We're starting a delivery service between hospitals, and I need you to design the cargo drone for it. It carries specimens, blood and medicines from roof to roof, taking off and landing vertically. Our longest route is 8 km, but I want 15 km of range for diversions, at 60 km/h or better. The payload is 2.5 kg in about 2.5 litres, kept between 2 and 8 °C for half an hour on a 30 °C day. Nurses load it in gloves, without tools, and no motor may start while they're doing it. It flies in showers, and has to find the printed marker we lay on each roof.

Our ground gear is built around 44.4 V, so stay with that. Keep hover to about 2.4 kW, so that a second landing attempt isn't a crisis. Two of us will be carrying it about, so I'd like 13.5 kg ready to fly, without cargo. Parked, it has to stand inside a 3.2 m square. Now and then we move one to another site by van, so it must come apart with hand tools into pieces no longer than 2.3 m.

We'll build about 30 a year ourselves and repair them ourselves, so a broken piece should be replaceable without scrapping half the aircraft. Cost matters in the middling way: this isn't a toy and it isn't a military aircraft. Spend where it keeps the thing flying, and don't sink money into tooling that 30 a year can't pay back. How you make it and who you buy from is up to you.

## Design

**Hover power chooses the aircraft**

15 km at 60 km/h takes a quarter of an hour. A plain multirotor at the permitted 2.4 kW would use 600 Wh for that, and I can carry little more than that in batteries. So the aircraft needs a wing. Tilting the lift rotors would save two motors, but puts a loaded pivot and an actuator under each, and a jam halfway through transition loses the aircraft. I take four fixed lift rotors on two booms, and two separate propellers for cruise.

My parts add up to 15.5 kg, plus about 0.8 kg of cables and 2.5 kg of cargo: 18.8 kg at take-off. I use that in every load case, though it is more than the brief wants.

Four 28 inch rotors sweep 1.59 m². Holding up 184 N then takes 1.27 kW ideally, or about 2.4 kW with real blades and motors. Twenty-inch rotors would need 28/20 times as much, 3.4 kW. Each rotor lifts 46 N in hover at 3300 rpm and about 85 N at 4500 rpm. Hover torque is roughly 600 W × 0.85 / 346 rad/s = 1.5 N m, against 2 rated and 4 peak, so the motors drive directly.

The rotors lean inward by 10 degrees. This costs 1.5 per cent of lift and buys yaw control: each newton of thrust difference gives 0.64 × sin 10° = 0.11 N m, against 0.03 from blade drag alone. Diagonal rotors turn the same way, chosen so that both effects add.

**A cargo hold under two spars**

The rotors stand at y = -560 and 720, measured from the leading edge, so their middle is at 80. The main spar and the middle of the cargo drawer are there too. Loading 2.5 kg therefore moves the centre of gravity only from about 66 to 68.

A top hatch fails because the spars cross the hold with 114 mm between them. A box slung below would add drag and cover the landing camera in the belly. So the cargo leaves through the tail in a drawer. It runs 400 mm out to a sprung catch, with 115 mm still in its rails. The tail hatch swings 203.5 degrees and lies on the rear cover, leaving both hands free. Two quarter-turn hooks shut it. Their holding faces are round about their pivots, so the gasket's push can't turn them. A reed switch tells the flight controller that the hatch is open.

The liner is 10 mm foam with four flat cold packs. I estimate a 12 W leak at 30 °C, counting the still air on the foam's faces; four packs of 11 kJ last 44,000 / 12 = 3700 s, about an hour. They don't line the sides, so with half a kilogram of cargo I count on 50 minutes. The space inside, less the packs and dividers, is 2.8 litres.

With the tail taken by the hatch and the nose by batteries, the cruise motors go on the wing, 1880 mm apart. A 20 inch blade pointing down would reach about 60 mm below the feet. Longer legs are heavy, so at first I relied on parking alone: an encoder behind each motor lets its controller park the blades level. At rest, 6500 rpm takes about 1.8 N m of the motor's 2 N m peak.

**Spars, booms and what comes apart**

The wing has 0.89 m². In a 2 g pull-up, each half carries 170 N about 0.59 m outside the fuselage: 100 N m, before relief from the booms' weight. The 25 × 22 mm carbon main spar has a section modulus of 614 mm³, so 163 MPa.

Each outer panel's 21.9 mm spar slides 155 mm into the main spar, and one M4 bolt holds it. The electrical plug mates as the panel goes home. The bolt hole is the worst place: 47 N m on a net 244 mm³ gives about 190 MPa, before the concentration beside the hole. That joint gets a static load test before anyone flies it.

The booms are 35 × 33 mm carbon tube. The front rotor at 85 N, 535 mm ahead of its sleeve, gives 45 N m and 52 MPa. Screwed split clamps join the booms to the motors, fins and wing, with a screw through the tube wall at each of these to stop rotation. Those screw points stand inside the tube, where they would chafe cables, so the leads run outside under ties. That also makes a controller easy to change.

An aileron is 386 mm long and reaches 88 mm behind its hinge. Full dynamic pressure at 70 km/h over all of it, acting at half its chord, makes 231 Pa × 0.034 m² × 0.044 m = 0.35 N m at the hinge. Through a 42 mm horn and a 33 mm arm, the servo sees 0.27 N m of its rated 1 N m. The ruddervators are smaller and use the same servo. With its pushrod off and one locking screw undone, each surface comes off by pulling its 4 mm hinge rod.

**Making thirty a year**

Thirty sets don't pay for moulds. Fuselage bays, clamps, fins and nacelles are sintered PA12, with fuselage and fin skins of about 1 mm stiffened by ribs or spars. Two prints can differ by 0.6 mm over a bulkhead, so the bays meet on round holes at the left and slots at the right. The drawer is too long for that printer and is filament-printed in ASA.

The wing has 22 laser-cut plywood ribs of 2 mm, glued to the spars, with combs setting their stations. The skins are 0.5 mm plywood wrapped hot and painted. A moulded composite skin would resist dents better, but needs a mould for each panel. Where motors bolt on I use aluminium plates, so that the motor's own screws clamp only metal.

**Current, and the order of building**

Two 22.2 V, 14 Ah packs in series give 44.4 V and 622 Wh. All six motors at peak take 4 × 50 + 2 × 36 = 272 A, inside the packs' 350 A and the 300 A main fuse. The battery plugs and the loop key carry 180 A continuously and 300 A at peak, so this may last only seconds. Each motor branch has its own 60 A fuse. The packs stand partly in the nose to balance the tails.

The bays are bolted together first, then feet, drawer, hatch and electronics go in. The centre spars follow, with ribs, skins and boom joiners. The booms and outer panels are built on the bench and fitted complete. Covers, batteries and propellers come last.

**Check against the brief**

- Payload: 2.5 kg carried and 2.8 litres, met. Cooling for 30 minutes: about 50 by estimate, to be tested.
- Mass: missed. It is 16.3 kg against 13.5. Motors and batteries alone are 7.2 kg. Smaller packs are the obvious saving, but half the capacity at the same discharge rate would give 175 A, below the peak demand, and would upset the balance. So I have to ask: can you live with 16.3 kg, plus what the changes below add, if you carry it with the 3.7 kg of packs taken out?
- Speed: to be tested, and a weak point. Loaded at 60 km/h the wing needs a lift coefficient of 1.2, and I expect a stall near 1.3. I would cruise loaded at 70 km/h, where it needs 0.9.
- Range: to be tested. With lift eight times drag, 23 N at 70 km/h and 60 per cent efficiency takes 750 W, or 17 A (about 13 A empty at 60 km/h). That is 3.6 Ah for 15 km, plus 1.8 Ah for two minutes of hover, out of 14 Ah.
- Supply: 44.4 V, met. Hover at 2.4 kW: to be tested, with no slack, and missed once the changes below are made, as each kilogram they add takes about 0.2 kW more. Can you accept that, if about half the charge is still left after 15 km and two minutes of hover?
- Parking: 2.75 m of span and 2.38 m of length, met.
- Van: met. The longest piece is a boom at 2.08 m, with its rotors turned across or taken off; a front rotor left pointing forward would make it 2.38 m. Removing one means cutting three ties and undoing screws threaded into nylon, so it suits occasional moves, not daily ones.
- Loading without tools: met. Loading in gloves, motor lockout, marker landing (camera, rangefinder and computer) and rain (gaskets, baffled inlet, drains): all to be tested.
- Thirty a year without moulds: met. Repair: met for the booms, fins and outer panels, which come off whole. It is weaker in the middle: the centre spars are glued into the cargo bay, so that bay and the centre wing are replaced together. Cost: not costed.

Safe landing is missed: three more weaknesses could hurt someone, so I don't accept them. Losing one lift rotor in hover loses the aircraft. It needs a parachute that opens from a hover. Its mass, the height it takes to open and an anchorage that keeps its lines off the rotors have to be worked out. Below that height only an empty roof protects people. So the motors must wait a minute after the arming button, while the sounder warns; each landing, and each opening of the hatch on the ground, must cancel the arming, so that the minute starts afresh. And the operator clears each take-off and landing only once the hospital reports the roof empty. Landing depends on the parked propellers. The feet are only 220 mm wide, so a gust on the roof can tip it onto a wingtip guard: empty, it resists only 160 N × 0.11 m = 18 N m, against 77 N m on feet 480 mm from the middle. Forward it resists less still, 160 N × 0.086 m = 14 N m. Legs under the booms must replace them, 960 mm apart, the front pair well ahead of the old feet, and all tall enough for a blade pointing down to clear the roof. They would put sideways landing loads into the boom clamps, whose nylon is only 2.5 mm thick round the tube, and the right one may stand in the pod camera's view. Both have to be worked out, as do the gust they withstand, and hover power again with the added mass.

The model that follows still has the old feet and no parachute, and its control notes don't have the minute's wait and its cancelling yet. I won't release it for flight until it has the new legs, the parachute and that wait. The mass and the extra hover power wait only for your answers.

design.py (build123d, millimetres) builds the pieces and their assembly, and ends with product, the parts list, where each made piece names the folder of its shop programs. Its other words: bodies: what moves as one, the first standing still; joins: how the copies of a body hold; joints: a tree, each at 0 in the pose drawn; stops: copies that meet at the end of a range; loops: pins that close a linkage; followers: pushed along until they touch; cables: drawn only; order: each copy with the way it comes from, and how far; show: about six seconds of the product at work; limbs: a latch, tab or flap that bends as part of its piece; carries: the load of its use; yearly: how many are made in a year; spec: the ratings, loads, sizes and flows of such a product; drives: what moves each axis; tools: tool points with their payload; balances: it walks, flies, swims or balances. Part 1 of 4:

FILE: design.py
"""Medical delivery drone: four lift rotors on two booms, two cruise propellers, an insulated drawer under the wing."""

import math
from functools import cache

from build123d import *

# ---------------------------------------------------------------- sizes
# The product: x along the span, y aft from the wing's leading edge, z up from the feet.
SPAN = 2750
SIDES = {"Left": -1, "Right": 1}  # as seen from ahead
GLUE = 0.1  # bond line
SEAT = 0.2  # bond line of a round seat in a printed piece
LEAD_IN = 0.4  # on the ends of tubes and rods
SLIT = 0.5  # each half of a split clamp ends so far short of the tube's axis
PILOT = {2.2: 1.8, 2.9: 2.3, 3.5: 2.8}  # for thread-forming screws
CLEAR = {2: 2.2, 2.2: 2.5, 2.9: 3.2, 3: 3.4, 3.5: 3.9, 4: 4.5, 5: 5.4, 6: 6.4}
INSERT_L = 6
MAGNET = (6, 2.5)

# Fuselage: heights from the belly
BELLY, HALF_W, HEIGHT, CORNER = 64, 100, 174, 9
WALL, LEDGE, RIM, RIM_IN = 1, 1.5, 162, 92  # skin; flanges and gussets; the rim's top and its inner edge
BULKHEAD, FRAME, BULKHEAD_PADS = 1.5, 3, ((16, 66), (122, 148))  # its web, and its pads round the bolts and pegs
WALL_RIB, WALL_RIB_YS = (1.2, 5), (-180, -123, -47, 80, 215, 293)
BATTERY_BAY, CARGO_BAY, RADIO_BAY = (-250, 4), (4, 240), (240, 405)
NOSE_ROWS = [(-250, 100, 0, 174, 9), (-275, 98, 1.5, 171.5, 9), (-305, 88, 9, 162, 9), (-335, 69, 23, 143, 9),
             (-365, 43, 42, 117, 9), (-386, 22, 58.5, 96, 9), (-395, 11, 67, 86, 7), (-398, 2, 75, 78, 1.2)]  # y, half width, bottom, top, corner
NOSE_ROOM = (0.99, 0.991, 0.988)  # the inside is the outside at these scales in x, y and z
BAY_BOLTS = [(s * 91, z) for s in (-1, 1) for z in (30, 135)]
BAY_PEGS, PEG_D, PEG_L, PEG_HOLE = [(-91, 60), (91, 60)], 4, 4, 4.4
BAY_BOLT_HOLE, BAY_SLOT, WASHER_T = 4.8, 1.6, 0.8  # ISO 273 coarse for M4, and what a slot adds to its hole
COVER_X, COVER_IN, COVER_SLOT, ROOF = 86, 9, 1, 12  # cover screws, what a slot adds to their holes, and the fixed roof that carries the hatch hinge
LID, COVER_GASKET_T, LAND, LINTEL = 164, 3, 5, 152  # the covers' underside, their gasket and its seat at the ends, the top of the bulkheads' windows
VENT_YS, VENT_ZS, BAFFLE_X = range(-215, -140, 12), (100, 140), 88.5
DRAINS = [(x, y) for x in (-88, 0, 88) for y in (-190, -60, 225, 385)]
SILL, WAY_HALF, WAY_TOP, NECK_HALF = 14, 82, 104, 76  # the drawer's way through the frames
LOWER_RAIL = [(WAY_HALF, WALL), (WAY_HALF + 1.2, WALL), (WAY_HALF + 1.2, SILL + 6), (WAY_HALF, SILL + 6), (WAY_HALF, SILL), (NECK_HALF, SILL), (NECK_HALF, SILL - LEDGE), (WAY_HALF, SILL - LEDGE)]
UPPER_RAIL = [(NECK_HALF, WAY_TOP), (WAY_HALF, WAY_TOP), (WAY_HALF, WAY_TOP - 3.5), (WAY_HALF + LEDGE, WAY_TOP - 3.5), (WAY_HALF + LEDGE, WAY_TOP + LEDGE), (NECK_HALF, WAY_TOP + LEDGE)]
PLY = 3
TRAY_Z, TRAY_HALF, TRAY_SCREW_X, TRAY_WINDOW = 110, 91.5, 87, (40, 76)
POWER_TRAY, POWER_TRAY_SCREWS = (19, 225), (30, 190)
RADIO_TRAY, RADIO_TRAY_SCREWS = (255, 378), (266, 356)
PACK, PACK_Y, PACK_PLUG_Z, PACK_SOCKET = (78, 98, 136), -228, 122, 10  # upright and partly in the nose, for balance
PACK_TRAY_Z, PACK_TRAY_SCREWS = 8, [(s * 83, y) for s in (-1, 1) for y in (-213, -171)]
FUSE_AT, FUSE_Z, FUSE, FUSE_SCREWS = (8, -75), 113, (84, 32, 36), [(-48, 0), (48, 0)]  # on a bridge over the drawer
STRAP_YS, STRAP_W, STRAP_T = (-233, -193), 20, 1.5
DUCT = ((100, 200), (116, 140))  # cable window from the cargo bay into the wing
FOOT_YS, FOOT_DEPTH, FOOT_HALF, FOOT_BAR, FOOT_BOLTS, FLOOR_PAD = (-10, 255), 20, 110, 3.5, (-52, 0, 52), 3
FLOOR_RIB, FOOT_RIB_L = 2, 48
SENSOR_Y, SENSOR_D, SENSOR_TOP, RANGER_X = 115, 82, 8, 25
SENSOR_SCREWS = [(s * 46, t * 12) for s in (-1, 1) for t in (-1, 1)]  # below the power tray's windows
CAMERA_SCREWS, RANGER_SCREWS = [(0, -8), (0, 8)], [(0, -10), (0, 10)]
LAMP_AT, DISCONNECT_AT, ANTENNA_AT = (-20, 94), (-84, 139), (370, 70)  # y, z on the side walls
ANTENNA_L, ANTENNA_RAKE = 143, 40  # raked aft, so that feet and tail meet the ground first
MAINS_PLUG, MAINS_PITCH, DISCONNECT_SCREWS = (38, 18, 30), 18, [(-24, 0), (24, 0)]  # QS10
HATCH_Y, HATCH_KNEE, TAIL_Y, TAIL_TOP = 407.7, 22, 515, 80
HATCH_PIN, HATCH_OPEN, KNUCKLE = (406, 179), 203.5, (30, 38, 50.6, 58)  # it opens past centre, until it lies on the cover
KNUCKLE_GAP, FRICTION_T, REED_AT = 1.2, 1.5, (80, 128)  # the friction washers are squeezed by a fifth
LATCH_AT, LATCH_L, LATCH_T, LATCH_OPEN, WALL_PAD = (392, 97), 28, 4, 90, 3
LATCH_STOPS = [((4, 13), (-13, -6)), ((-13, -6), (3, 10))]  # shut and open: y and z from the pivot
LATCH_HOLD, LATCH_RAMP, LATCH_DRAW = 16, 34, 5  # where the hook's holding face and its ramp end, in degrees, and what the ramp draws in
DETENT_T, DETENT_ROOT, DETENT_R, DETENT_GRIP = 2, 9, 1.2, 0.8
BUSH_D, BUSH_L, BUSH_FLANGE_D, BUSH_FLANGE_T, BUSH_BORE = 6, 4.7, 12, 1.3, 4.3
GASKET_T = 4  # squeezed by a third
DRAWER_HALF, DRAWER_Y, DRAWER_H, DRAWER_WALL, FOAM = 81, (-110, 270), 89, 1.3, 10  # its middle lies midway between the rotors
DRAWER_LEDGE, FLOOR_PLY, FLOOR_PLAY, DRAWER_END_WINDOW = (7, 1.25), 1, 1, (116, 56)
DRAWER_WINDOWS, DRAWER_WINDOW_ZS = [(-95, -35), (10, 120), (135, 245)], (12, 50)
DRAWER_OUT, DRAWER_NOSE, MOUTH = 400, 4, 2.5  # travel to the catch, and the lead-ins
GRIP_W, GRIP_H, GRIP_Y, GRIP_ZS = 5.5, 5, 40, {-1: 78, 1: 70}  # a rib on each side, at unequal heights, which key the drawer
CATCH_YS, CATCH_TOOTH, CATCH_Z, CATCH_T, CATCH_SCREWS = (325, 345, 375, 415), 394, 42.5, 2, [(-87, 330), (-87, 340)]
LINER_W, LINER_L, LINER_H = 159.2, 377.2, 66.5
COLD_PACK, DIVIDER_Y, DIVIDER_GRIP = (138, 178, 3), 110, 0.6

# Electronics
BOARD_W, BOARD_L, BOARD_T, BOARD_Y = 134, 110, 2.4, 150
BOARD_HOLES = [(s * 33, y) for s in (-1, 1) for y in (-50, -19, 47)]
BOARD_POWER_YS, BOARD_SIGNAL_YS, BOARD_INLETS = (-42, -8, 26), (-25, 9, 43), [(14, -19), (-14, -19)]
BOARD_LOOM, BOARD_SUPPLY, BOARD_POWER_X, BOARD_SIGNAL_X = (0, 48.5), (0, -50.5), 51.6, 57.8
TERMINAL, TERMINAL_HOLE, TERMINAL_PINS = (15, 15, 8), 1.5, [(2.54 * i, 2.54 * j) for i in range(-2, 3) for j in range(-2, 3)]
LUG_T, LUG_BEND, LUG_L = 2, 8, 18
SPACER_D, SPACER_L, STUD_NUT = 6, 3.6, 2.4
CURRENT_AT, CURRENT_SCREWS, MAINS_Z = (-14, 44), [(-24, 0), (24, 0)], 152
PILOT_AT, PILOT_HOLES, DAMPER_H = (0, 284), [(s * 15.25, t * 15.25) for s in (-1, 1) for t in (-1, 1)], 8  # 30.5 mm square M3 pattern
COMPUTER_AT, COMPUTER_HOLES = (-32, 346), [(s * 29, t * 24.5) for s in (-1, 1) for t in (-1, 1)]
RADIO_AT, RADIO_HOLES = (48, 346), [(s * 17, t * 24) for s in (-1, 1) for t in (-1, 1)]
GNSS_Y, GNSS_SCREWS, SWITCH_AT = 316, [(-16, 0), (16, 0)], (45, 36)

# Wing: y from the leading edge, z from its flat underside
WING_Z, INCIDENCE = 181.5, 2
SECTION = [(366, 0, 0), (26, 0, 60), (-12, 7.5, 10.6), (21, 35, 45), (66, 47.5, 150), (152, 48.5, 370)]  # corners y, z and their radii
CHORD, TIP_CHORD, ROOT_X, TIP_X = 360, 270, 495, 1290
SKIN = 0.5
RIB_T, SHELL = 2, 0.9  # ply of ribs, combs, hinge webs and access frames; nylon wall of tips, fins and tail caps
CENTRE_SKIN, CENTRE_RIBS = (100.3, 465), (100.3, 203, 303, 463)  # ribs
OUTER_RIBS = (495, 625, 755, 887, 1012, 1100, 1195)
MAIN_SPAR, REAR_SPAR = (80, 19), (215, 13)
MAIN_D, REAR_D, OUTER_MAIN_D, OUTER_REAR_D = 25, 16, 21.9, 14  # the outer spar slides in a bore of 22
OUTER_MAIN, OUTER_REAR, REAR_STUB = (340, 1305), (519, 762), 22  # the centre's rear spar stands out into a slot in the outer panel
STUB_PLAY = (2, 0.3)  # along the chord, and in height
COMB_YS, COMB_Z, RIB_TAIL, RIB_TAB = (3.5, 8.5, 13.5), 11, 12, (5, 13)  # the comb's front, lap and back; the ribs' tabs in the hinge web
STRIP_SHORT = 4  # an edge strip ends so far ahead of the trailing edge, where it is still 1 thick
ACCESS_AT, ACCESS, ACCESS_SCREW = (384, 156), (88, 76), (36, 29)
WING_PLUG_AT, DSUB_SCREWS, DSUB_BODY, DSUB_FLANGE, DSUB_GAP = (136, 21), [(-23.52, 0), (23.52, 0)], (41, 10.7), (53.04, 12.55, 1), 6.35  # D-sub shell B
AIRSPEED_AT, AIRSPEED_SCREWS, HOSE_D, HOSE_PITCH = (180, 21), [(0, -14), (0, 14)], 3.5, 4
BOOM_EXITS, CRUISE_EXIT, GROMMET_D = [(446, 106), (446, 256)], (914, 106), 18
JOINER_W, JOINER_WALL, MAIN_CAP, REAR_CAP, CORE_END = 30, 1.6, (55, 105), (195, 235), 290
MAIN_CAP_SCREWS, MAIN_CAP_SEAT = [(s * 9, MAIN_SPAR[0] + t * 18) for s in (-1, 1) for t in (-1, 1)], 27
REAR_CAP_SCREWS, REAR_CAP_SEAT = [(0, REAR_SPAR[0] + t * 13.5) for t in (-1, 1)], 20
WING_BOLT_SEAT = 39
TIP_ROWS, TIP_SPIGOT, FENCE_DROP = [(1290, 0), (1342, 0), (1350, 2.5), (1354, 7)], 10, 27  # x, and how far the section has shrunk
GUARD_W, GUARD_STRUT, GUARD_SCREWS, PITOT_Z = 18, 5, [(60, 18), (130, 18)], 17
GUARD_LINE = [(216, -18), (20, -8, 6), (-2, 18, 6), (39, 57, 6), (150, 64), (150, 60), (41, 53, 3), (3.5, 18, 3), (22, -4, 3), (216, -14)]

# Control surfaces: x along the hinge, y aft of it, z up from it
AILERON_X, AILERON_L, AILERON_R, AILERON_THROW = 1085.5, 386, 10.6, 20
AILERON_GAP, AILERON_CUT, WEB_Y = 2, -7, -12
HINGE_D, HINGE_BORE, END_PLAY, END_RIB_T = 4, 4.4, 0.7, 3
AILERON_ROD, AILERON_LOCK, RUDDER_ROD, RUDDER_LOCK = (-200, 277), (215, -11), (55, 426), (62, -8)  # each rod's ends, and x and z of the screw that holds it
ROD_GROOVE, ROD_BITE = (1.2, 0.6), 0.5  # that screw's point stands in a groove
HORN_R, HORN_T, HORN_SCREWS = 42, 4, [(-5, 8), (5, 24)]
LINK_L, LINK_END, ARM_R, SERVO_FACE = 84, 19, 33, -6
SERVO_LUGS = [(-23.5, -96.7), (-23.5, -54.3)]
SERVO_POCKET = ((-51, 11), (-103, -48))
SERVO_PLUG = (8, 22, 4)
FIN_Y, FIN_CANT, FIN_SPAN, FIN_TAPER = 1191, 38, (92, 420), 0.78  # length and taper
FIN_SECTION = [(60, 0, 0), (-71, -12, 250), (-130, -8.5, 40), (-151, 0, 3), (-130, 8.5, 40), (-71, 12, 250)]
FIN_EDGE, FIN_SPAR_Y, FIN_SPAR, FIN_PIN_Y, FIN_CLAMPS, FIN_SLEEVE = 53, -40, (22, 390), -118, (-138, 42), 25
RUDDER_SPAN, RUDDER_CUT, RUDDER_HORN, RUDDER_THROW = (70, 396), -6.5, 78, 25

# Booms: y as in the product, z from the boom's axis
BOOM_X, BOOM_Z, BOOM_D, BOOM_BORE, BOOM_Y = 480, 140, 35, 33, (-598, 1290)
SLEEVE_D, SLEEVE_Y, SLEEVE_EARS, BOOM_PIN_Y = 40, (-25, 300), (-10, 137, 285), 215
EAR_X, EAR_D, EAR_T, EAR_BOSS, PIN_SEAT = 23, 9, 5, 14, 25
RELIEF_D = 37  # a clamp's bore between its lands
SLEEVE_TIES, BOOM_TIES, TIE_W, TIE_T = (40, 64, 196), ((-380, 80), (592, 45)), 4.8, 1.2  # y, and the angle from below toward the fuselage
BOOM_PLUGS, BOOM_PLUG = ((-68, 80), (368, 35)), (22, 44, 14)
TAIL_LEAD_TIES, TAIL_LEAD_ANGLE = (800, 890, 980), -45  # the last one holds the servo's plug
ESC_SEATS, ESC_SEAT, ESC, ESC_TIE = ((-150, 80), (510, 45)), 20, (35, 84, 18), 24
LIFT_YS, LIFT_TILT = (-560, 720), 10
SADDLE_D, SADDLE_L, SADDLE_EARS, PAD_D, PAD_Z = 42, 76, (-30, 30), 64, 31
MOTOR_PLATE_D, MOTOR_PLATE_T, MOTOR_PLATE_SCREWS = 60, 4, [(s * 24, t * 8) for s in (-1, 1) for t in (-1, 1)]  # beside the boom, in reach from below
COLLAR_D, COLLAR_L, COLLAR_FLANGE_D, COLLAR_FLANGE_T, COLLAR_BORE = 6, 5, 9, 1.3, 3.2
LIFT_D, LIFT_H, LIFT_PCD, ROTOR_PCD, ROTOR_HUB = 92, 54, 40, 23, 10
ROTOR_PLATE_D, ROTOR_PLATE_T = 36, 3
ROTOR_ANGLES = {"Left": (82, 20), "Right": (3, 131)}  # front, rear
ROTOR_BLADE = [(12, 26, 8, 0), (48, 30, 6, 12), (85, 54, 5.5, 21), (125, 66, 5, 17), (185, 61, 4, 12.5),
               (255, 47, 3, 9.5), (320, 31, 2.2, 7.5), (346, 18, 1.5, 7), (355, 7, 1, 7)]  # radius, chord, thickness, pitch angle
TAIL_CAP_D, TAIL_CAP_Y = 41, (1260, 1460)
POD_Y, POD_PIVOT, POD, POD_Z, POD_CLAMP_L = 410, -50, (115, 30, 62), -43, 24

# Cruise drives
CRUISE_X, CRUISE_Y, CRUISE_Z = 940, -90, 193
CRUISE_D, CRUISE_H, CRUISE_PCD, PROP_HUB = 63, 54, 30, 14
FIREWALL_T, FIREWALL_PCD, FIREWALL_BORE, FLANGE_T = 4, 55, 14, 4
PROP_WASHER_D, PROP_WASHER_T, PROP_WASHER_BORE = 24, 3, 8.2
PROP_ANGLES = {"Left": -23, "Right": -9}
PROP_BLADE = [(10, 24, 11, 10), (32, 26, 8, 30), (60, 43, 6, 28), (95, 50, 5, 19), (140, 44, 4, 13),
              (190, 31, 3, 9.5), (235, 17, 1.8, 8), (250, 11, 1.2, 7.5)]
ENCODER, ENCODER_SCREWS = (12, 28, 3), [(0, -11), (0, 11)]
NACELLE_ROWS = [(-85, 23, -14.4, 31.6, 22.5), (-40, 21, -12, 35, 18), (5, 17, -9, 42, 12), (45, 13, -6, 46, 6), (96, 9, -4.5, 45.5, 4)]
NACELLE_WALL, NACELLE_ROOM_END = 1.7, 32
NACELLE_BOLTS, NACELLE_SEATS, HARD_POINT_W = (45, MAIN_SPAR[0]), (-3.5, 44.5), 16
CRUISE_ESC, CRUISE_ESC_AT, CRUISE_ESC_LUGS = (30, 56, 14), (-26, -16), [(0, -33), (0, 33)]
ENCODER_EXIT = (10, -70)

# Worked out
TAIL, NOSE = SECTION[0][0], SECTION[2][0]
SWEEP = math.atan((CHORD - TIP_CHORD) / (TIP_X - ROOT_X))
WEDGE = math.atan(SECTION[-1][1] / (TAIL - SECTION[-1][0]) / math.cos(SWEEP))
AILERON_TAIL = AILERON_R / math.tan(WEDGE / 2)
AILERON_EDGE = AILERON_TAIL - (TAIL - CHORD)
AILERON_SECTION = [(AILERON_TAIL, -AILERON_R, 0), (-AILERON_R, -AILERON_R, AILERON_R),
                   (-AILERON_R, (AILERON_TAIL + AILERON_R) * math.tan(WEDGE) - AILERON_R, AILERON_R)]
HINGE_Y = TAIL - (AILERON_X - ROOT_X) * math.tan(SWEEP) - AILERON_TAIL / math.cos(SWEEP)
WEB_H, WEB_L = (AILERON_TAIL - WEB_Y) * math.tan(WEDGE) - 2 * (SKIN + GLUE), AILERON_L + 5
RUDDER_R = FIN_SECTION[0][0] * math.sin(math.atan2(FIN_SECTION[-1][1], FIN_SECTION[0][0] - FIN_SECTION[-1][0]))
GUARD_X = (SPAN - GUARD_W) / 2
SERVO_Z = ARM_R - HORN_R
PACK_FRONT, PACK_BACK = PACK_Y - PACK[1] / 2, PACK_Y + PACK[1] / 2
DRAWER_FLOOR = DRAWER_LEDGE[1] + FLOOR_PLY
DRAWER_STOP = DRAWER_Y[0] - DRAWER_NOSE - 0.1
LUG_Z = CATCH_Z + 0.5 + GRIP_H / 2
DETENT_X = LATCH_L - BUSH_D / 2 - 0.4
PLATE_Z = PAD_Z - MOTOR_PLATE_T
LUG_BARREL = Pos(0, -LUG_BEND, LUG_T) * Rot(45, 0, 0)
SOCKET_DEPTH = DSUB_GAP + 2 * DSUB_FLANGE[2]
WEB_FRONT = WEB_Y - RIB_T
OUTER_EDGE = (math.ceil((ROOT_X - AILERON_X) / math.cos(SWEEP) - (AILERON_EDGE - RIB_TAIL) * math.tan(SWEEP)), -AILERON_L / 2 - AILERON_GAP)
HERE = Location()
FUSELAGE = Pos(0, 0, BELLY)
WING = Pos(0, 0, WING_Z) * Rot(-INCIDENCE, 0, 0)
BOOM_IN_WING = WING.inverse() * Pos(0, 0, BOOM_Z)
CRUISE_IN_WING = WING.inverse() * Pos(0, CRUISE_Y, CRUISE_Z) * Rot(90, 0, 0)

# ---------------------------------------------------------------- sketches and features
ADD, CUT, KEEP = Mode.ADD, Mode.SUBTRACT, Mode.INTERSECT
FAR = 500


def outline(points):
    """A face through corners (u, v), or (u, v, radius) where they are rounded."""
    spots, corners, edges = [Vector(p[0], p[1]) for p in points], [], []
    for k, p in enumerate(points):
        at, r = spots[k], p[2] if len(p) > 2 else 0
        u, v = (spots[k - 1] - at).normalized(), (spots[(k + 1) % len(spots)] - at).normalized()
        half = math.radians(u.get_angle(v)) / 2
        corners.append((at + u * (r / math.tan(half)), at + (u + v).normalized() * (r / math.sin(half) - r), at + v * (r / math.tan(half))) if r else (at,))
    for corner, following in zip(corners, corners[1:] + corners[:1]):
        if len(corner) == 3:
            edges.append(Edge.make_three_point_arc(*corner))
        if (following[0] - corner[-1]).length > 1e-5:
            edges.append(Edge.make_line(corner[-1], following[0]))
    return Face(Wire(edges))


def inset(points, by):
    """The corners of a convex outline, moved in."""
    spots, moved = [Vector(p[0], p[1]) for p in points], []
    for k, at in enumerate(spots):
        u, v = (spots[k - 1] - at).normalized(), (spots[(k + 1) % len(spots)] - at).normalized()
        to = at + (u + v).normalized() * (by / math.sin(math.radians(u.get_angle(v)) / 2))
        moved.append((to.X, to.Y, max(points[k][2] - by, 0) if points[k][2] else 0))
    return moved


def rect(us, vs, r=0):
    return [(us[0], vs[0], r), (us[1], vs[0], r), (us[1], vs[1], r), (us[0], vs[1], r)]


def centred(size, at, play=0, r=0):
    return rect(about(size[0] + play, at[0]), about(size[1] + play, at[1]), r)


def about(size, middle=0):
    return middle - size / 2, middle + size / 2


def both(half):
    """A symmetric outline from its right half."""
    return [*half, *((-p[0], *p[1:]) for p in reversed(half))]


def polar(r, angle):
    return r * math.cos(math.radians(angle)), r * math.sin(math.radians(angle))


def circle_of(d, count=4, start=45):
    return [polar(d / 2, start + k * 360 / count) for k in range(count)]


def shifted(spots, by):
    return [(u + by[0], v + by[1]) for u, v in spots]


def across(axis, at):
    """The sketch plane across an axis: x has (y, z), y has (x, z), z has (x, y)."""
    return {"x": Plane.YZ.offset(at), "y": Plane.XZ.offset(-at), "z": Plane.XY.offset(at)}[axis].location


def pad(axis, faces, span, mode, at):
    way = {"x": (1, 0, 0), "y": (0, 1, 0), "z": (0, 0, 1)}[axis]
    extrude([at * across(axis, min(span)) * f for f in faces], abs(span[1] - span[0]), dir=toward(at, way), mode=mode)


def prism(axis, points, span, mode=ADD, at=HERE):
    pad(axis, [outline(points)], span, mode, at)


def rounds(axis, d, span, spots=((0, 0),), mode=ADD, at=HERE):
    pad(axis, [Pos(*spot) * Face(Wire.make_circle(d / 2)) for spot in spots], span, mode, at)


def holes(axis, d, span, spots=((0, 0),), at=HERE):
    rounds(axis, d, span, spots, CUT, at)


def block(xs, ys, zs, mode=ADD, r=0, at=HERE):
    prism("z", rect(xs, ys, r), zs, mode, at)


def around(points, count, span, mode=ADD):
    """A polar pattern of one outline about z."""
    pad("z", [Rot(0, 0, k * 360 / count) * outline(points) for k in range(count)], span, mode, HERE)


def turned(profile, mode=ADD, axis="z"):
    """Revolves (radius, length) about z or y."""
    revolve((Plane.XZ if axis == "z" else Plane.XY) * outline(profile), Axis.Z if axis == "z" else Axis.Y, mode=mode)


def lofted(axis, rows, mode=ADD, ruled=True):
    loft([across(axis, at) * outline(points) for at, points in rows], ruled=ruled, mode=mode)


def hull_rows(rows):
    return [(y, rect((-half, half), (z0, z1), r)) for y, half, z0, z1, r in rows]


def mirrored(part):
    with BuildPart() as other_hand:
        mirror(part, Plane.YZ)
    return other_hand.part


def point(at, p=(0, 0, 0)):
    return (at * Pos(*p)).position


def toward(at, way):
    return (point(at, way) - at.position).normalized()


def frame(origin, z, x=None):
    return Plane(origin, x_dir=x, z_dir=z).location


def wing_section(x=ROOT_X, by=0):
    """The wing's corners at a station, moved in by so much. It tapers toward the leading edge."""
    k = 1 - (x - ROOT_X) * math.tan(SWEEP) / (TAIL - NOSE)
    return inset([(NOSE + (y - NOSE) * k, z * k, r) for y, z, r in SECTION], by)


def wing_top(x, y):
    top = wing_section(x)[2:] + wing_section(x)[:1]
    return next(a[1] + (b[1] - a[1]) * (y - a[0]) / (b[0] - a[0]) for a, b in zip(top, top[1:]) if y <= b[0])


def wing_window(x, ys, margin=6):
    return [(ys[0], margin, 2), (ys[1], margin, 2), *((y, wing_top(x, y) - margin - 1, 2) for y in reversed(ys))]


def trailing_edge(x):
    return CHORD - (x - ROOT_X) * math.tan(SWEEP)


def aileron_frame(side=1):
    return Pos(side * AILERON_X, HINGE_Y, AILERON_R) * Rot(0, 0, -side * math.degrees(SWEEP))


def hinge_y(x, aft=0):
    return HINGE_Y - (x - AILERON_X) * math.tan(SWEEP) + aft / math.cos(SWEEP)


def fin_section(x, by=0):
    k, tail = 1 - (1 - FIN_TAPER) * (x - FIN_SPAN[0]) / (FIN_SPAN[1] - FIN_SPAN[0]), FIN_SECTION[0][0]
    return inset([(tail + (y - tail) * k, z * k, r) for y, z, r in FIN_SECTION], by)


# ---------------------------------------------------------------- fuselage (sintered nylon; the drawer, too long for that printer, in ASA)
def cover_screws(ys):
    """At the corners, and halfway along a long cover."""
    rows = (ys[0] + COVER_IN, *([sum(ys) / 2] if ys[1] - ys[0] > 200 else []), ys[1] - COVER_IN)
    return [(s * COVER_X, y) for s in (-1, 1) for y in rows]


RADIO_COVER = (RADIO_BAY[0], RADIO_BAY[1] - ROOF)
DRAWER_WAY = both([(WAY_HALF, SILL), (WAY_HALF, WAY_TOP), (NECK_HALF, WAY_TOP), (NECK_HALF, LINTEL, 8)])


def bulkhead_pads(y, inward):
    """They lead the bolts' pull into the side walls."""
    pad("y", [outline(rect(sorted((s * NECK_HALF, s * (HALF_W - WALL))), zs)) for s in (-1, 1) for zs in BULKHEAD_PADS], (y, y + inward * FRAME), ADD, HERE)


def screw_post(x, y, top, d=8):
    """A boss that hangs on a side wall by a shelf and a gusset."""
    wall = math.copysign(HALF_W - WALL, x)
    rounds("z", d, (top - 9, top), [(x, y)])
    block(sorted((x, wall)), about(d - 1, y), (top - LEDGE, top))
    prism("y", [(x, top), (wall, top), (wall, top - 22), (x, top - 9)], about(LEDGE, y))


def tub(ys, cover, screw_hole):
    """An open bay: a ribbed skin, a flanged rim with a lip, a bulkhead at each end, and bosses that stop its cover on the gasket."""
    inside, under, lip, (thick, deep) = HALF_W - WALL, RIM - LEDGE, RIM - 4, WALL_RIB
    prism("y", both([(HALF_W, 0, CORNER), (HALF_W, RIM)]), ys)
    prism("y", both([(inside, WALL, CORNER - WALL), (inside, under), (RIM_IN + WALL, under), (RIM_IN + WALL, lip), (RIM_IN, lip), (RIM_IN, under)]), (ys[0] + BULKHEAD, ys[1] - BULKHEAD), CUT)
    block(about(2 * RIM_IN), (ys[0] + FRAME, ys[1] - FRAME), (lip, RIM), CUT)
    for y in WALL_RIB_YS:
        if ys[0] < y < ys[1]:
            pad("y", [outline([(s * inside, CORNER), (s * inside, under), (s * (inside - deep), under), (s * (inside - deep), CORNER + deep)]) for s in (-1, 1)], about(thick, y), ADD, HERE)
    for x, y in cover_screws(cover):
        screw_post(x, y, RIM)
    rounds("z", 8, (RIM, LID), cover_screws(cover))
    holes("z", screw_hole, (LID - 9, LID), cover_screws(cover))
    holes("z", 3, (0, WALL), [(x, y) for x, y in DRAINS if ys[0] < y < ys[1]])


def gasket_seat(y, inward):
    prism("x", rect(sorted((y, y + inward * LAND)), (RIM - LEDGE, RIM)), about(2 * (HALF_W - WALL)))


def bracket(s, ys, top, inner=WAY_HALF + 1):
    prism("y", [(s * inner, top), (s * (HALF_W - 1), top), (s * (HALF_W - 1), top - 24), (s * inner, top - 8)], ys)


def tray_brackets(ys):
    for s in (-1, 1):
        for y in ys:
            screw_post(s * TRAY_SCREW_X, y, TRAY_Z)
    holes("z", PILOT[2.9], (TRAY_Z - 9, TRAY_Z), [(s * TRAY_SCREW_X, y) for s in (-1, 1) for y in ys])


def rails(ys, ties):
    """Four angles guide the drawer's corners from end to end; webs tie the upper ones to the walls."""
    for s in (-1, 1):
        for section in (LOWER_RAIL, UPPER_RAIL):
            prism("y", [(s * x, z) for x, z in section], ys)
        for y in ties:
            bracket(s, about(LEDGE, y), WAY_TOP + LEDGE)


def drawer_way(y, section=DRAWER_WAY):
    """The opening in the bulkhead that starts at y, notched for the drawer's grips and its lug."""
    prism("y", section, (y, y + FRAME), CUT)
    for s, z in (*GRIP_ZS.items(), (-1, LUG_Z)):
        prism("y", rect((0, s * (WAY_HALF + GRIP_W + 0.3)), about(GRIP_H + 3, z)), (y, y + FRAME), CUT)


def foot_pad(y, bulkhead):
    """A rib on each side of each bolt leads the foot's moment into the bulkhead and a cross rib."""
    inward = math.copysign(1, y - bulkhead)
    end = bulkhead + inward * FOOT_RIB_L
    block(about(2 * RIM_IN - 4), sorted((bulkhead, y + inward * FOOT_DEPTH / 2)), (1, FLOOR_PAD))
    pad("z", [outline(rect(about(FLOOR_RIB, x + s * 7), sorted((bulkhead, end)))) for x in FOOT_BOLTS for s in (-1, 1)], (1, SILL - 1.5), ADD, HERE)
    prism("y", both([(HALF_W - 1, 1, CORNER - 1), (HALF_W - 1, SILL - 1.5)]), about(FLOOR_RIB, end))
    holes("z", CLEAR[4], (0, FLOOR_PAD), [(x, y) for x in FOOT_BOLTS])


def holes_and_slots(d, ys, spots):
    """Round on the left, slotted across on the right: two prints differ by up to 0.6 over a bulkhead's width."""
    holes("y", d, ys, [spot for spot in spots if spot[0] < 0])
    pad("y", [outline(centred((d + BAY_SLOT, d), spot, r=d / 2)) for spot in spots if spot[0] > 0], ys, CUT, HERE)


def pegs(y, way):
    """Each ends in a lead-in."""
    rounds("y", PEG_D, (y, y + way * (PEG_L - 1)), BAY_PEGS)
    add([Solid.make_cone(PEG_D / 2, PEG_D / 2 - 0.8, 1, Plane((x, y + way * (PEG_L - 1), z), z_dir=(0, way, 0))) for x, z in BAY_PEGS])


def bolted_end(ys):
    holes_and_slots(BAY_BOLT_HOLE, ys, BAY_BOLTS)
    holes_and_slots(PEG_HOLE, ys, BAY_PEGS)


def insert_bosses(y, inward):
    rounds("y", 10, (y, y + inward * 9), BAY_BOLTS)
    holes("y", 5, (y, y + inward * 9), BAY_BOLTS)


def side_wall(s, thick=WALL):
    return s * (HALF_W - thick), s * HALF_W


def wall_boss(s, spot, d, thick):
    """A pad inside a side wall, sloped so that it spreads its load."""
    loft([across("x", s * (HALF_W - depth)) * Pos(*spot) * Face(Wire.make_circle(d / 2 + thick - depth)) for depth in (1, thick)])


def make_nose():
    y, (kx, ky, kz), middle = BATTERY_BAY[0], NOSE_ROOM, HEIGHT / 2
    with BuildPart() as room:
        lofted("y", hull_rows([(y + (at - y) * ky, half * kx, middle + (z0 - middle) * kz, middle + (z1 - middle) * kz, 0.9 * r) for at, half, z0, z1, r in NOSE_ROWS]), ruled=False)
        block(about(FAR), (PACK_FRONT - 2.2, PACK_FRONT - 0.2), (0, 30), CUT)  # the packs' front stop
    with BuildPart() as nose:
        lofted("y", hull_rows(NOSE_ROWS), ruled=False)
        add(room.part, mode=CUT)
        prism("y", rect(about(2 * HALF_W - 1), (0.5, HEIGHT - 0.5), CORNER - 0.5), (y - BULKHEAD, y))
        bulkhead_pads(y, -1)
        prism("y", rect(about(2 * PACK[0] + 8), (PACK_TRAY_Z - 0.5, RIM - 4), 3), (y - FRAME - 1, y), CUT)
        insert_bosses(y, -1)
        holes_and_slots(PEG_HOLE, (y - FRAME, y), BAY_PEGS)
    return nose.part


def make_battery_bay():
    front, back = BATTERY_BAY
    (key_y, key_z), (low, high) = DISCONNECT_AT, VENT_ZS
    with BuildPart() as bay:
        tub(BATTERY_BAY, BATTERY_BAY, 4)
        gasket_seat(front, 1)
        bulkhead_pads(front, 1)
        bulkhead_pads(back, -1)
        prism("y", rect(about(2 * PACK[0] + 6), (PACK_TRAY_Z, LINTEL), 2), (front, front + FRAME), CUT)  # the packs pass into the nose
        drawer_way(back - FRAME)
        holes_and_slots(BAY_BOLT_HOLE, (front, front + FRAME), BAY_BOLTS)
        pegs(front, -1)
        bolted_end((back - FRAME, back))
        foot_pad(FOOT_YS[0], back - BULKHEAD)
        rails((DRAWER_STOP - FRAME, back), (DRAWER_STOP - 2, FUSE_AT[1]))
        rounds("z", 9, (1, PACK_TRAY_Z), PACK_TRAY_SCREWS)
        for _, y in PACK_TRAY_SCREWS[:2]:  # ribs carry the tray across its whole width
            prism("y", both([(RIM_IN, 1), (RIM_IN, PACK_TRAY_Z)]), about(FLOOR_RIB, y))
        holes("z", PILOT[2.9], (WALL, PACK_TRAY_Z), PACK_TRAY_SCREWS)
        block(about(2 * (HALF_W - WALL)), about(10, FUSE_AT[1]), (FUSE_Z - LEDGE, FUSE_Z))  # the fuse's bridge is a tee
        block(about(2 * (HALF_W - WALL)), about(LEDGE, FUSE_AT[1]), (WAY_TOP + 1, FUSE_Z))
        rounds("z", 7, (WAY_TOP + 1, FUSE_Z), shifted(FUSE_SCREWS, FUSE_AT))
        holes("z", PILOT[2.9], (WAY_TOP, FUSE_Z), shifted(FUSE_SCREWS, FUSE_AT))
        for s in (-1, 1):
            prism("y", [(s * 66, WALL), (s * (HALF_W - WALL), WALL, CORNER - WALL), (s * (HALF_W - WALL), SILL + 14), (s * 66, SILL + 14)], (DRAWER_STOP - FRAME, DRAWER_STOP))  # the drawer's end stop
            rounds("x", 16, side_wall(s, 5), [LAMP_AT])
            holes("x", 8.3, side_wall(s, 5), [LAMP_AT])
        prism("x", rect(about(MAINS_PLUG[0] + 20, key_y), about(MAINS_PLUG[1] + 8, key_z), 3), side_wall(1, 7))
        prism("x", rect(about(MAINS_PLUG[0] + 0.4, key_y), about(MAINS_PLUG[1] + 0.4, key_z)), side_wall(1, 7), CUT)
        holes("x", PILOT[2.2], (HALF_W - 6.5, HALF_W), shifted(DISCONNECT_SCREWS, DISCONNECT_AT))
        # cooling air inlet: the air turns up over a baffle, and the rain runs back out
        prism("y", [(1 - HALF_W, low - 3), (-BAFFLE_X, low + 8), (-BAFFLE_X, high + 4), (1 - HALF_W, high + 4)], (VENT_YS[0] - 2 - WALL, VENT_YS[-1] + 2 + WALL))
        prism("y", [(WALL - HALF_W, low), (-BAFFLE_X - WALL, low + 9), (-BAFFLE_X - WALL, high + 4), (WALL - HALF_W, high + 4)], (VENT_YS[0] - 2, VENT_YS[-1] + 2), CUT)
        pad("x", [outline(rect(about(4, y), VENT_ZS)) for y in VENT_YS], side_wall(-1), CUT, HERE)
    return bay.part


def make_cargo_bay():
    front, back = CARGO_BAY
    with BuildPart() as bay:
        tub(CARGO_BAY, CARGO_BAY, PILOT[2.9])
        for y, inward in ((front, 1), (back, -1)):
            bulkhead_pads(y, inward)
            insert_bosses(y, inward)
            pegs(y, -inward)
        drawer_way(front)
        drawer_way(back - FRAME)
        rails(CARGO_BAY, (SENSOR_Y - 20,))
        tray_brackets(POWER_TRAY_SCREWS)
        for s in (-1, 1):
            for (y, z), d in ((MAIN_SPAR, MAIN_D), (REAR_SPAR, REAR_D)):
                at = point(FUSELAGE.inverse() * WING, (0, y, z))
                wall_boss(s, (at.Y, at.Z), d + 8, HALF_W - RIM_IN)
                holes("x", d + 2 * SEAT, side_wall(s, 10), [(at.Y, at.Z)])
            prism("x", rect(*DUCT, 8), side_wall(s, HALF_W - RIM_IN), CUT)
            holes("x", 7, (s * NECK_HALF, s * (WAY_HALF + 2)), [(SENSOR_Y, 5.5)])
        rounds("z", 7, (1, SENSOR_TOP - 0.5), shifted(SENSOR_SCREWS, (0, SENSOR_Y)))
        holes("z", PILOT[2.2], (WALL, SENSOR_TOP), shifted(SENSOR_SCREWS, (0, SENSOR_Y)))
        holes("z", SENSOR_D, (0, WALL), [(0, SENSOR_Y)])
    return bay.part


def lid_section(by=0, base=LID):
    return both([(HALF_W - by, base), (HALF_W - by, HEIGHT - by, CORNER - by)])


def make_radio_bay():
    front, back = RADIO_BAY
    y, z = HATCH_PIN
    mouth = lambda by: rect(about(2 * (WAY_HALF + by)), (SILL - by, WAY_TOP + by))
    with BuildPart() as bay:
        tub(RADIO_BAY, RADIO_COVER, PILOT[2.9])
        bulkhead_pads(front, 1)
        prism("y", mouth(4), (back - FRAME, back))
        rounds("y", 16, (back - FRAME, back), [REED_AT])
        prism("y", lid_section(base=RIM), (back - ROOF, back))
        prism("y", lid_section(FRAME, RIM), (back - ROOF + LEDGE, back - FRAME), CUT)
        gasket_seat(back - ROOF, -1)
        block(about(2 * HALF_W - 2), (back - ROOF, back - ROOF + LEDGE), (LINTEL, RIM))
        rails(RADIO_BAY, (DRAWER_Y[0] + DRAWER_OUT + 3, CATCH_YS[0] - 4))
        drawer_way(front)
        drawer_way(back - FRAME, mouth(0))
        lofted("y", [(back - MOUTH, mouth(0)), (back, mouth(MOUTH))], CUT)
        bracket(-1, CATCH_YS[:2], CATCH_Z - CATCH_T - 3, WAY_HALF + 0.5)
        holes("z", PILOT[2.9], (CATCH_Z - 17, CATCH_Z), CATCH_SCREWS)
        block((-WAY_HALF - 7.3, 0), (back - FRAME, back), (CATCH_Z - 11, LUG_Z + GRIP_H), CUT)
        holes("y", 8.3, (back - FRAME, back), [REED_AT])
        prism("y", rect(about(2 * 72), (116, 156), 10), (back - FRAME, back), CUT)  # cooling air outlet
        bolted_end((front, front + FRAME))
        foot_pad(FOOT_YS[1], front + BULKHEAD)
        tray_brackets(RADIO_TRAY_SCREWS)
        for s in (-1, 1):
            wall_boss(s, ANTENNA_AT, 40, WALL_PAD)
            wall_boss(s, (LATCH_AT[0] - 5, LATCH_AT[1]), 31, WALL_PAD)
            holes("x", 6.6, side_wall(s, WALL_PAD), [ANTENNA_AT])  # SMA bulkhead
            holes("x", CLEAR[4], side_wall(s, WALL_PAD), [LATCH_AT])
            for ys, (low, high) in LATCH_STOPS:
                prism("y", [(0, low - LATCH_T), (s * LATCH_T, low), (s * LATCH_T, high), (0, high)], ys, at=Pos(s * HALF_W, *LATCH_AT))
            for xs in (KNUCKLE[:2], KNUCKLE[2:]):
                rounds("x", 8, (s * xs[0], s * xs[1]), [HATCH_PIN])
                prism("x", [(y - 10, HEIGHT - 1), (back, HEIGHT - 1), (y, z), (y - 3, z + 2)], (s * xs[0], s * xs[1]))
        holes("x", CLEAR[3], about(2 * KNUCKLE[-1]), [HATCH_PIN])
    return bay.part


def cover(ys, well, screw):
    """A lid with a lip at each end, ribs across about every 60, and sunk screw seats. Their slots point at its middle, as a print shrinks."""
    spots, middle, ys, fields = cover_screws(ys), sum(ys) / 2, (ys[0] + 0.2, ys[1] - 0.2), round((ys[1] - ys[0]) / 60)
    slot = outline(centred((screw + COVER_SLOT, screw), (0, 0), r=screw / 2))
    prism("y", lid_section(), ys)
    prism("y", lid_section(WALL), (ys[0] + WALL, ys[1] - WALL), CUT)
    for k in range(1, fields):
        prism("y", lid_section(WALL), about(WALL, ys[0] + k * (ys[1] - ys[0]) / fields))
    rounds("z", well + 3.4, (LID, HEIGHT - 0.5), spots)
    holes("z", well, (LID + 2, HEIGHT), spots)
    pad("z", [Pos(x, y) * Rot(0, 0, math.degrees(math.atan2(y - middle, x))) * slot for x, y in spots], (LID, HEIGHT), CUT, HERE)


def make_cover_gasket():
    """One ladder under all three covers. Its rungs lie under the seams, and lead their water off to the sides."""
    front, back = BATTERY_BAY[0], RADIO_COVER[1]
    with BuildPart() as gasket:
        block(about(2 * HALF_W - 0.6), (front + 0.1, back - 0.1), (0, COVER_GASKET_T), r=1)
        for ys in ((front + LAND, BATTERY_BAY[1] - FRAME), (CARGO_BAY[0] + FRAME, CARGO_BAY[1] - FRAME), (RADIO_BAY[0] + FRAME, back - LAND)):
            block(about(2 * RIM_IN), ys, (0, COVER_GASKET_T), CUT, 2)
    return gasket.part


def make_battery_hatch():
    with BuildPart() as lid:
        cover(BATTERY_BAY, 10, CLEAR[3])
    return lid.part


def make_cargo_bay_cover():
    with BuildPart() as lid:
        cover(CARGO_BAY, 8, CLEAR[2.9])
        holes("z", 8.3, (RIM, HEIGHT), [SWITCH_AT])
    return lid.part


def make_radio_bay_cover():
    with BuildPart() as lid:
        cover(RADIO_COVER, 8, CLEAR[2.9])
        holes("z", CLEAR[3], (RIM, HEIGHT), shifted(GNSS_SCREWS, (0, GNSS_Y)))
        holes("z", 8, (RIM, HEIGHT), [(0, GNSS_Y)])
    return lid.part


def make_cargo_hatch():
    """The tail of the fuselage, which swings up and over."""
    y, z = HATCH_PIN
    knee = HATCH_Y + HATCH_KNEE
    with BuildPart() as hatch:
        lofted("y", hull_rows([(HATCH_Y, HALF_W, 0, HEIGHT, CORNER), (knee, HALF_W, 0, HEIGHT, CORNER), (TAIL_Y, HALF_W, 0, TAIL_TOP, CORNER)]))
        lofted("y", hull_rows([(at, HALF_W - WALL, WALL, top, CORNER - WALL) for at, top in ((HATCH_Y + 2, HEIGHT - WALL), (knee - 0.45 * WALL, HEIGHT - WALL), (TAIL_Y - WALL, TAIL_TOP - 0.45 * WALL))]), CUT)
        prism("y", rect(about(2 * 89.5), (28, 160), 6), (HATCH_Y, HATCH_Y + 2), CUT)  # its sill holds the drawer in
        prism("y", rect((REED_AT[0] - 6, HALF_W - 1), about(12, REED_AT[1])), (HATCH_Y, HATCH_Y + 5))  # carries the magnet
        holes("y", MAGNET[0] + SEAT, (HATCH_Y, HATCH_Y + MAGNET[1]), [REED_AT])
        block((-72, -30), (468, 480), (0, WALL), CUT, 6)  # air outlet
        holes("z", 6, (0, WALL), [(48, 474)])  # drain
        for s in (-1, 1):
            stud = [(LATCH_AT[0] + LATCH_L, LATCH_AT[1])]
            rounds("x", 14, side_wall(s, WALL_PAD), stud)
            holes("x", CLEAR[4], side_wall(s, WALL_PAD), stud)
            xs = (s * (KNUCKLE[1] + KNUCKLE_GAP), s * (KNUCKLE[2] - KNUCKLE_GAP))
            rounds("x", 8, xs, [HATCH_PIN])
            prism("x", [(y, z), (HATCH_Y, HEIGHT - 1), (y + 10, HEIGHT - 1), (y + 3, z + 2)], xs)
        holes("x", CLEAR[3], about(2 * KNUCKLE[-1]), [HATCH_PIN])
    return hatch.part


def make_hatch_gasket():
    """Keeps rain out of the seam and loads the latches; the cooling air leaves through the hatch's floor."""
    with BuildPart() as gasket:
        prism("z", rect(about(2 * 96), (4, HEIGHT - 4), 6), (0, GASKET_T))
        prism("z", rect(about(2 * 90), (10, HEIGHT - 10), 4), (0, GASKET_T), CUT)
    return gasket.part


def make_latch():
    """A hook that swings down over the bush on the hatch. Its ramp draws the hatch in; its holding face is round about the pivot,
    so no load turns it; at home a sprung tongue clicks under the bush."""
    hold, ceiling, faces = LATCH_L + BUSH_D / 2 + 0.05, BUSH_D / 2 + 0.8, about(LATCH_T)
    reach, gap = LATCH_L - BUSH_D / 2 + DETENT_GRIP - DETENT_R, BUSH_D / 2 + DETENT_R + 0.05
    click = polar(reach, -math.degrees(math.acos((LATCH_L ** 2 + reach ** 2 - gap ** 2) / (2 * LATCH_L * reach))))
    tip = polar(hold + LATCH_DRAW, -LATCH_RAMP)
    with BuildPart() as slot:
        rounds("z", 2 * hold, faces)
        prism("z", [(0, 0), polar(hold, -LATCH_HOLD), tip, (tip[0], -FAR), (0, -FAR)], faces)
        block((DETENT_X - DETENT_T - 1.6, FAR), (-FAR, ceiling), faces, KEEP)
        for x in (DETENT_X - DETENT_T - 0.8, DETENT_X + 0.8):
            block(about(1.6, x), (0, DETENT_ROOT), faces, r=0.7)
        block((DETENT_X - DETENT_T, DETENT_X), (click[1] - DETENT_R - 0.2, DETENT_ROOT), faces, CUT)
        holes("z", 2 * DETENT_R, faces, [click])
    with BuildPart() as latch:
        prism("z", [(-6, -6, 6), (LATCH_L, -6), tip, (tip[0] + 3, tip[1], 1), (LATCH_L + 12, -10, 6), (LATCH_L + 12, 0), (LATCH_L + 20, 0, 2), (LATCH_L + 20, 6, 2), (LATCH_L + 6, 18, 4),
                    (18, 18, 4), (10, 6), (-6, 6, 6)], faces)
        holes("z", BUSH_D + 0.4, faces)
        add(slot.part, mode=CUT)
    return latch.part


def make_latch_bush():
    with BuildPart() as bush:
        top = BUSH_L + BUSH_FLANGE_T
        turned([(BUSH_BORE / 2, 0), (BUSH_D / 2 - 0.2, 0), (BUSH_D / 2, 0.2), (BUSH_D / 2, BUSH_L), (BUSH_FLANGE_D / 2, BUSH_L), (BUSH_FLANGE_D / 2, top), (BUSH_BORE / 2, top)])
    return bush.part

def make_foot():
    """A truss. z = 0 on the ground."""
    t, top, ys = FOOT_BAR, BELLY - 3, about(FOOT_DEPTH)
    arch = lambda x: (80 - x) * 0.36 + t + 0.2  # the upper face of the lower chord
    with BuildPart() as foot:
        prism("y", [*both([(8, 26), (80, 0), (FOOT_HALF, 0, 1), (HALF_W - 4, BELLY)])], ys)
        for s in (-1, 1):
            prism("y", [(s * x, z, 1) for x, z in ((63, arch(63)), (80.5, t), (FOOT_HALF - t - 0.9, t), (HALF_W - 4 - t + 0.6, top), (63, top))], ys, CUT)
            prism("y", [(s * x, z, 1) for x, z in ((18, arch(18)), (60, arch(60)), (60, top), (11.5, top))], ys, CUT)
        prism("y", both([(14.3, 30, 1), (8.3, top, 1)]), ys, CUT)
        holes("z", CLEAR[4], (top - 1, BELLY), [(x, 0) for x in FOOT_BOLTS])
    return foot.part


def make_sensor_dish():
    with BuildPart() as dish:
        rounds("z", SENSOR_D + 3, (WALL, SENSOR_TOP + 1.5))
        for x, y in SENSOR_SCREWS[2:]:
            block(about(2 * x + 8), about(8, y), (SENSOR_TOP - 0.5, SENSOR_TOP + 1.5), r=4)
        holes("z", SENSOR_D, (0, SENSOR_TOP))
        holes("z", CLEAR[2.2], (0, SENSOR_TOP + 2), [*SENSOR_SCREWS, *CAMERA_SCREWS, *shifted(RANGER_SCREWS, (RANGER_X, 0))])
        block(about(SENSOR_D + 4), about(7), (0, SENSOR_TOP - 1), CUT)
    return dish.part


def make_battery_tray():
    """As wide as the packs, so that the straps pass round it."""
    with BuildPart() as tray:
        block(about(2 * PACK[0] - 0.4), (PACK_FRONT, PACK_BACK + 14), (0, PLY), r=4)
        for x, y in PACK_TRAY_SCREWS[2:]:
            block(about(2 * x + 9), about(14, y), (0, PLY), r=3)
        holes("z", CLEAR[2.9], (0, PLY), PACK_TRAY_SCREWS)
        pad("z", [outline(rect(about(48, s * PACK[0] / 2), about(56, PACK_Y + 10), 8)) for s in (-1, 1)], (0, PLY), CUT, HERE)
    return tray.part


def make_battery_stop():
    """A low bar under the tray's rear screws: the packs slide over it and drop in ahead of it. Its slots take packs up to 3 longer."""
    x, y = PACK_TRAY_SCREWS[-1]
    with BuildPart() as stop:
        block(about(2 * x + 9), (PACK_BACK + 0.2, y + 5), (0, PLY), r=2)
        pad("z", [outline(rect(about(CLEAR[2.9], s * x), about(CLEAR[2.9] + 3, y - 1.5), 1.5)) for s in (-1, 1)], (0, PLY), CUT, HERE)
    return stop.part


def make_power_tray():
    with BuildPart() as tray:
        block(about(2 * TRAY_HALF), POWER_TRAY, (0, PLY), r=4)
        holes("z", CLEAR[2.9], (0, PLY), [(s * TRAY_SCREW_X, y) for s in (-1, 1) for y in POWER_TRAY_SCREWS])
        holes("z", CLEAR[3], (0, PLY), shifted(BOARD_HOLES, (0, BOARD_Y)) + shifted(CURRENT_SCREWS, CURRENT_AT))
        for s in (-1, 1):
            block(about(22, s * TRAY_HALF), about(12, sum(CARGO_BAY) / 2), (0, PLY), CUT, 2)  # passes the cover's middle boss
            for ys in ((56, 136), (146, 212)):
                block(sorted(s * x for x in TRAY_WINDOW), ys, (0, PLY), CUT, 6)
        for ys in ((56, 120), (142, 212)):
            block(about(50), ys, (0, PLY), CUT, 8)
    return tray.part


def make_radio_tray():
    with BuildPart() as tray:
        block(about(2 * TRAY_HALF), RADIO_TRAY, (0, PLY), r=4)
        holes("z", CLEAR[2.9], (0, PLY), [(s * TRAY_SCREW_X, y) for s in (-1, 1) for y in RADIO_TRAY_SCREWS])
        holes("z", CLEAR[3], (0, PLY), shifted(PILOT_HOLES, PILOT_AT) + shifted(COMPUTER_HOLES, COMPUTER_AT) + shifted(RADIO_HOLES, RADIO_AT))
        pad("z", [outline(rect(about(44, s * 52), (266, 306), 8)) for s in (-1, 1)], (0, PLY), CUT, HERE)
        pad("z", [outline(centred(size, at, r=6)) for size, at in (((46, 36), COMPUTER_AT), ((22, 36), RADIO_AT))], (0, PLY), CUT, HERE)
    return tray.part


def make_board_spacer():
    with BuildPart() as spacer:
        rounds("z", SPACER_D, (0, SPACER_L))
        holes("z", 3.2, (0, SPACER_L))
    return spacer.part


def make_power_board():
    with BuildPart() as board:
        block(about(BOARD_W), about(BOARD_L), (0, BOARD_T))
        holes("z", 3.2, (0, BOARD_T), BOARD_HOLES)
        holes("z", 2.7, (0, BOARD_T), [(s * BOARD_POWER_X, y + t * 3.6) for s in (-1, 1) for t in (-1, 1) for y in BOARD_POWER_YS])  # XT60PW pins, 7.2 apart
        holes("z", 2, (0, BOARD_T), [(s * (BOARD_SIGNAL_X + 6.5), y) for s in (-1, 1) for y in BOARD_SIGNAL_YS])  # JST XA pegs
        holes("z", TERMINAL_HOLE, (0, BOARD_T), [pin for inlet in BOARD_INLETS for pin in shifted(TERMINAL_PINS, inlet)])
    return board.part


def make_drawer():
    """x runs aft along it, and y toward the left wing."""
    front, back = DRAWER_Y
    section = lambda by: rect(about(2 * (DRAWER_HALF - by)), (by, DRAWER_H - by))
    lug, ledge = CATCH_TOOTH - DRAWER_OUT - 0.1, DRAWER_WALL + DRAWER_LEDGE[0]
    with BuildPart() as drawer:
        block(DRAWER_Y, about(2 * DRAWER_HALF), (0, DRAWER_H))
        lofted("x", [(front, section(0)), (front - DRAWER_NOSE, section(DRAWER_NOSE))])
        prism("x", section(DRAWER_NOSE + DRAWER_WALL), (front - DRAWER_NOSE, front), CUT)
        for s, z, (start, end) in (*((s, z, (GRIP_Y, back)) for s, z in GRIP_ZS.items()), (-1, LUG_Z, (lug - 18, lug))):
            inner, outer = -s * (DRAWER_HALF - 1), -s * (DRAWER_HALF + GRIP_W)
            prism("z", [(start, inner), (start + 10, outer), (end, outer), (end, inner)], about(GRIP_H, z - SILL))
        prism("y", [(lug - 18, LUG_Z - SILL + 2), (lug - 6, LUG_Z - SILL - GRIP_H / 2), (lug - 18, LUG_Z - SILL - GRIP_H / 2)], (DRAWER_HALF, HALF_W), CUT)  # rides over the catch
        block((front + DRAWER_WALL, back - DRAWER_WALL), about(2 * (DRAWER_HALF - DRAWER_WALL)), (DRAWER_LEDGE[1], DRAWER_H), CUT)
        block((front + ledge, back - ledge), about(2 * (DRAWER_HALF - ledge)), (0, DRAWER_H), CUT, 6)
        prism("x", centred(DRAWER_END_WINDOW, (0, DRAWER_H / 2), r=12), DRAWER_Y, CUT)
        prism("y", rect(about(36, back - 40), (DRAWER_H - FOAM, DRAWER_H + 20), 8), about(2 * HALF_W), CUT)  # fingers reach the lid's edges
        pad("y", [outline(rect(xs, DRAWER_WINDOW_ZS, 12)) for xs in DRAWER_WINDOWS], about(2 * HALF_W), CUT, HERE)  # the liner closes them
    return drawer.part


def make_drawer_floor():
    """Birch ply, glued on the drawer's ledge with epoxy."""
    with BuildPart() as floor:
        block(about(LINER_W - FLOOR_PLAY), about(LINER_L - FLOOR_PLAY), (0, FLOOR_PLY), r=2)
    return floor.part


def make_drawer_catch():
    """A leaf whose tooth stops the drawer's lug. A thumb on its end lets the drawer out."""
    start, _, root, end = CATCH_YS
    xs, under = (-WAY_HALF - 6.5, -WAY_HALF - 0.5), CATCH_Z - CATCH_T
    with BuildPart() as catch:
        prism("x", [(root, under), (end, under), (end, CATCH_Z, 1), (CATCH_TOOTH + 9, CATCH_Z), (CATCH_TOOTH + 2, CATCH_Z + 4), (CATCH_TOOTH, CATCH_Z + 4), (CATCH_TOOTH, CATCH_Z), (root, CATCH_Z)], xs)
        block((xs[1] - 9, xs[1]), (start, root), (under - 3, CATCH_Z))
        holes("z", CLEAR[2.9], (under - 3, CATCH_Z), CATCH_SCREWS)
        holes("z", 6, (under, CATCH_Z), CATCH_SCREWS)
    return catch.part


def make_drawer_handle():
    """Reaches the hatch, which so holds the drawer in."""
    back, end, top = DRAWER_Y[1], HATCH_Y - 1, 54
    with BuildPart() as handle:
        block(about(2 * DRAWER_HALF), (end - 9, end), (0, 11), r=2)
        block(about(2 * DRAWER_HALF - 8), (end - 7, end - 2), (2, 11), CUT)
        for s in (-1, 1):
            prism("x", [(back, 0), (end - 5, 0), (end - 5, 11), (back + 2, top), (back, top)], (s * (DRAWER_HALF - 2), s * DRAWER_HALF))
            block(about(14, s * (DRAWER_HALF - 7)), (back, back + 2), (0, top))
    return handle.part


# At 30 C outside, 12 W leak through the foam. The four cold packs line floor and lids, take most of it where it enters, and store 45 kJ:
# half a kilogram of cargo stays within 2 to 8 C for 50 minutes, against a flight of 15.
def foam_panel(width, length):
    with BuildPart() as panel:
        block(about(width), about(length), (0, FOAM), r=0.5)
    return panel.part


def make_liner_panel():
    return foam_panel(LINER_W, LINER_L)


def make_liner_lid():
    """With the drawer on its catch, the rear lid lifts off and the front one slides back."""
    return foam_panel(LINER_W, LINER_L / 2)


def make_liner_divider():
    """Wedged between the sides, against the load; it also keeps the lower cold packs down."""
    return foam_panel(LINER_W - 2 * FOAM + DIVIDER_GRIP, LINER_H - 2 * COLD_PACK[2] - 0.5)


def make_liner_side():
    return foam_panel(LINER_H, LINER_L)


def make_liner_end():
    return foam_panel(LINER_W - 2 * FOAM, LINER_H)


# ---------------------------------------------------------------- wing (ply ribs and skins on carbon spars)
# Each panel is glued up on a flat board: the ribs' flat undersides set the twist, the comb their stations, and their tabs the hinge web.
ACCESS_SCREWS = [(ACCESS_SCREW[0], -ACCESS_SCREW[1]), (-ACCESS_SCREW[0], ACCESS_SCREW[1])]


@cache
def make_right_centre_skin():
    with BuildPart() as skin:
        prism("x", wing_section(), CENTRE_SKIN)
        prism("x", wing_section(by=SKIN), CENTRE_SKIN, CUT)
        block((0, FAR), (CHORD, FAR), (-1, 10), CUT)
        block(about(ACCESS[0] + 0.6, ACCESS_AT[0]), about(ACCESS[1] + 0.6, ACCESS_AT[1]), (-1, 1), CUT, 4.3)
        holes("z", GROMMET_D, (-1, 1), BOOM_EXITS)
    return skin.part


def make_left_centre_skin():
    return mirrored(make_right_centre_skin())
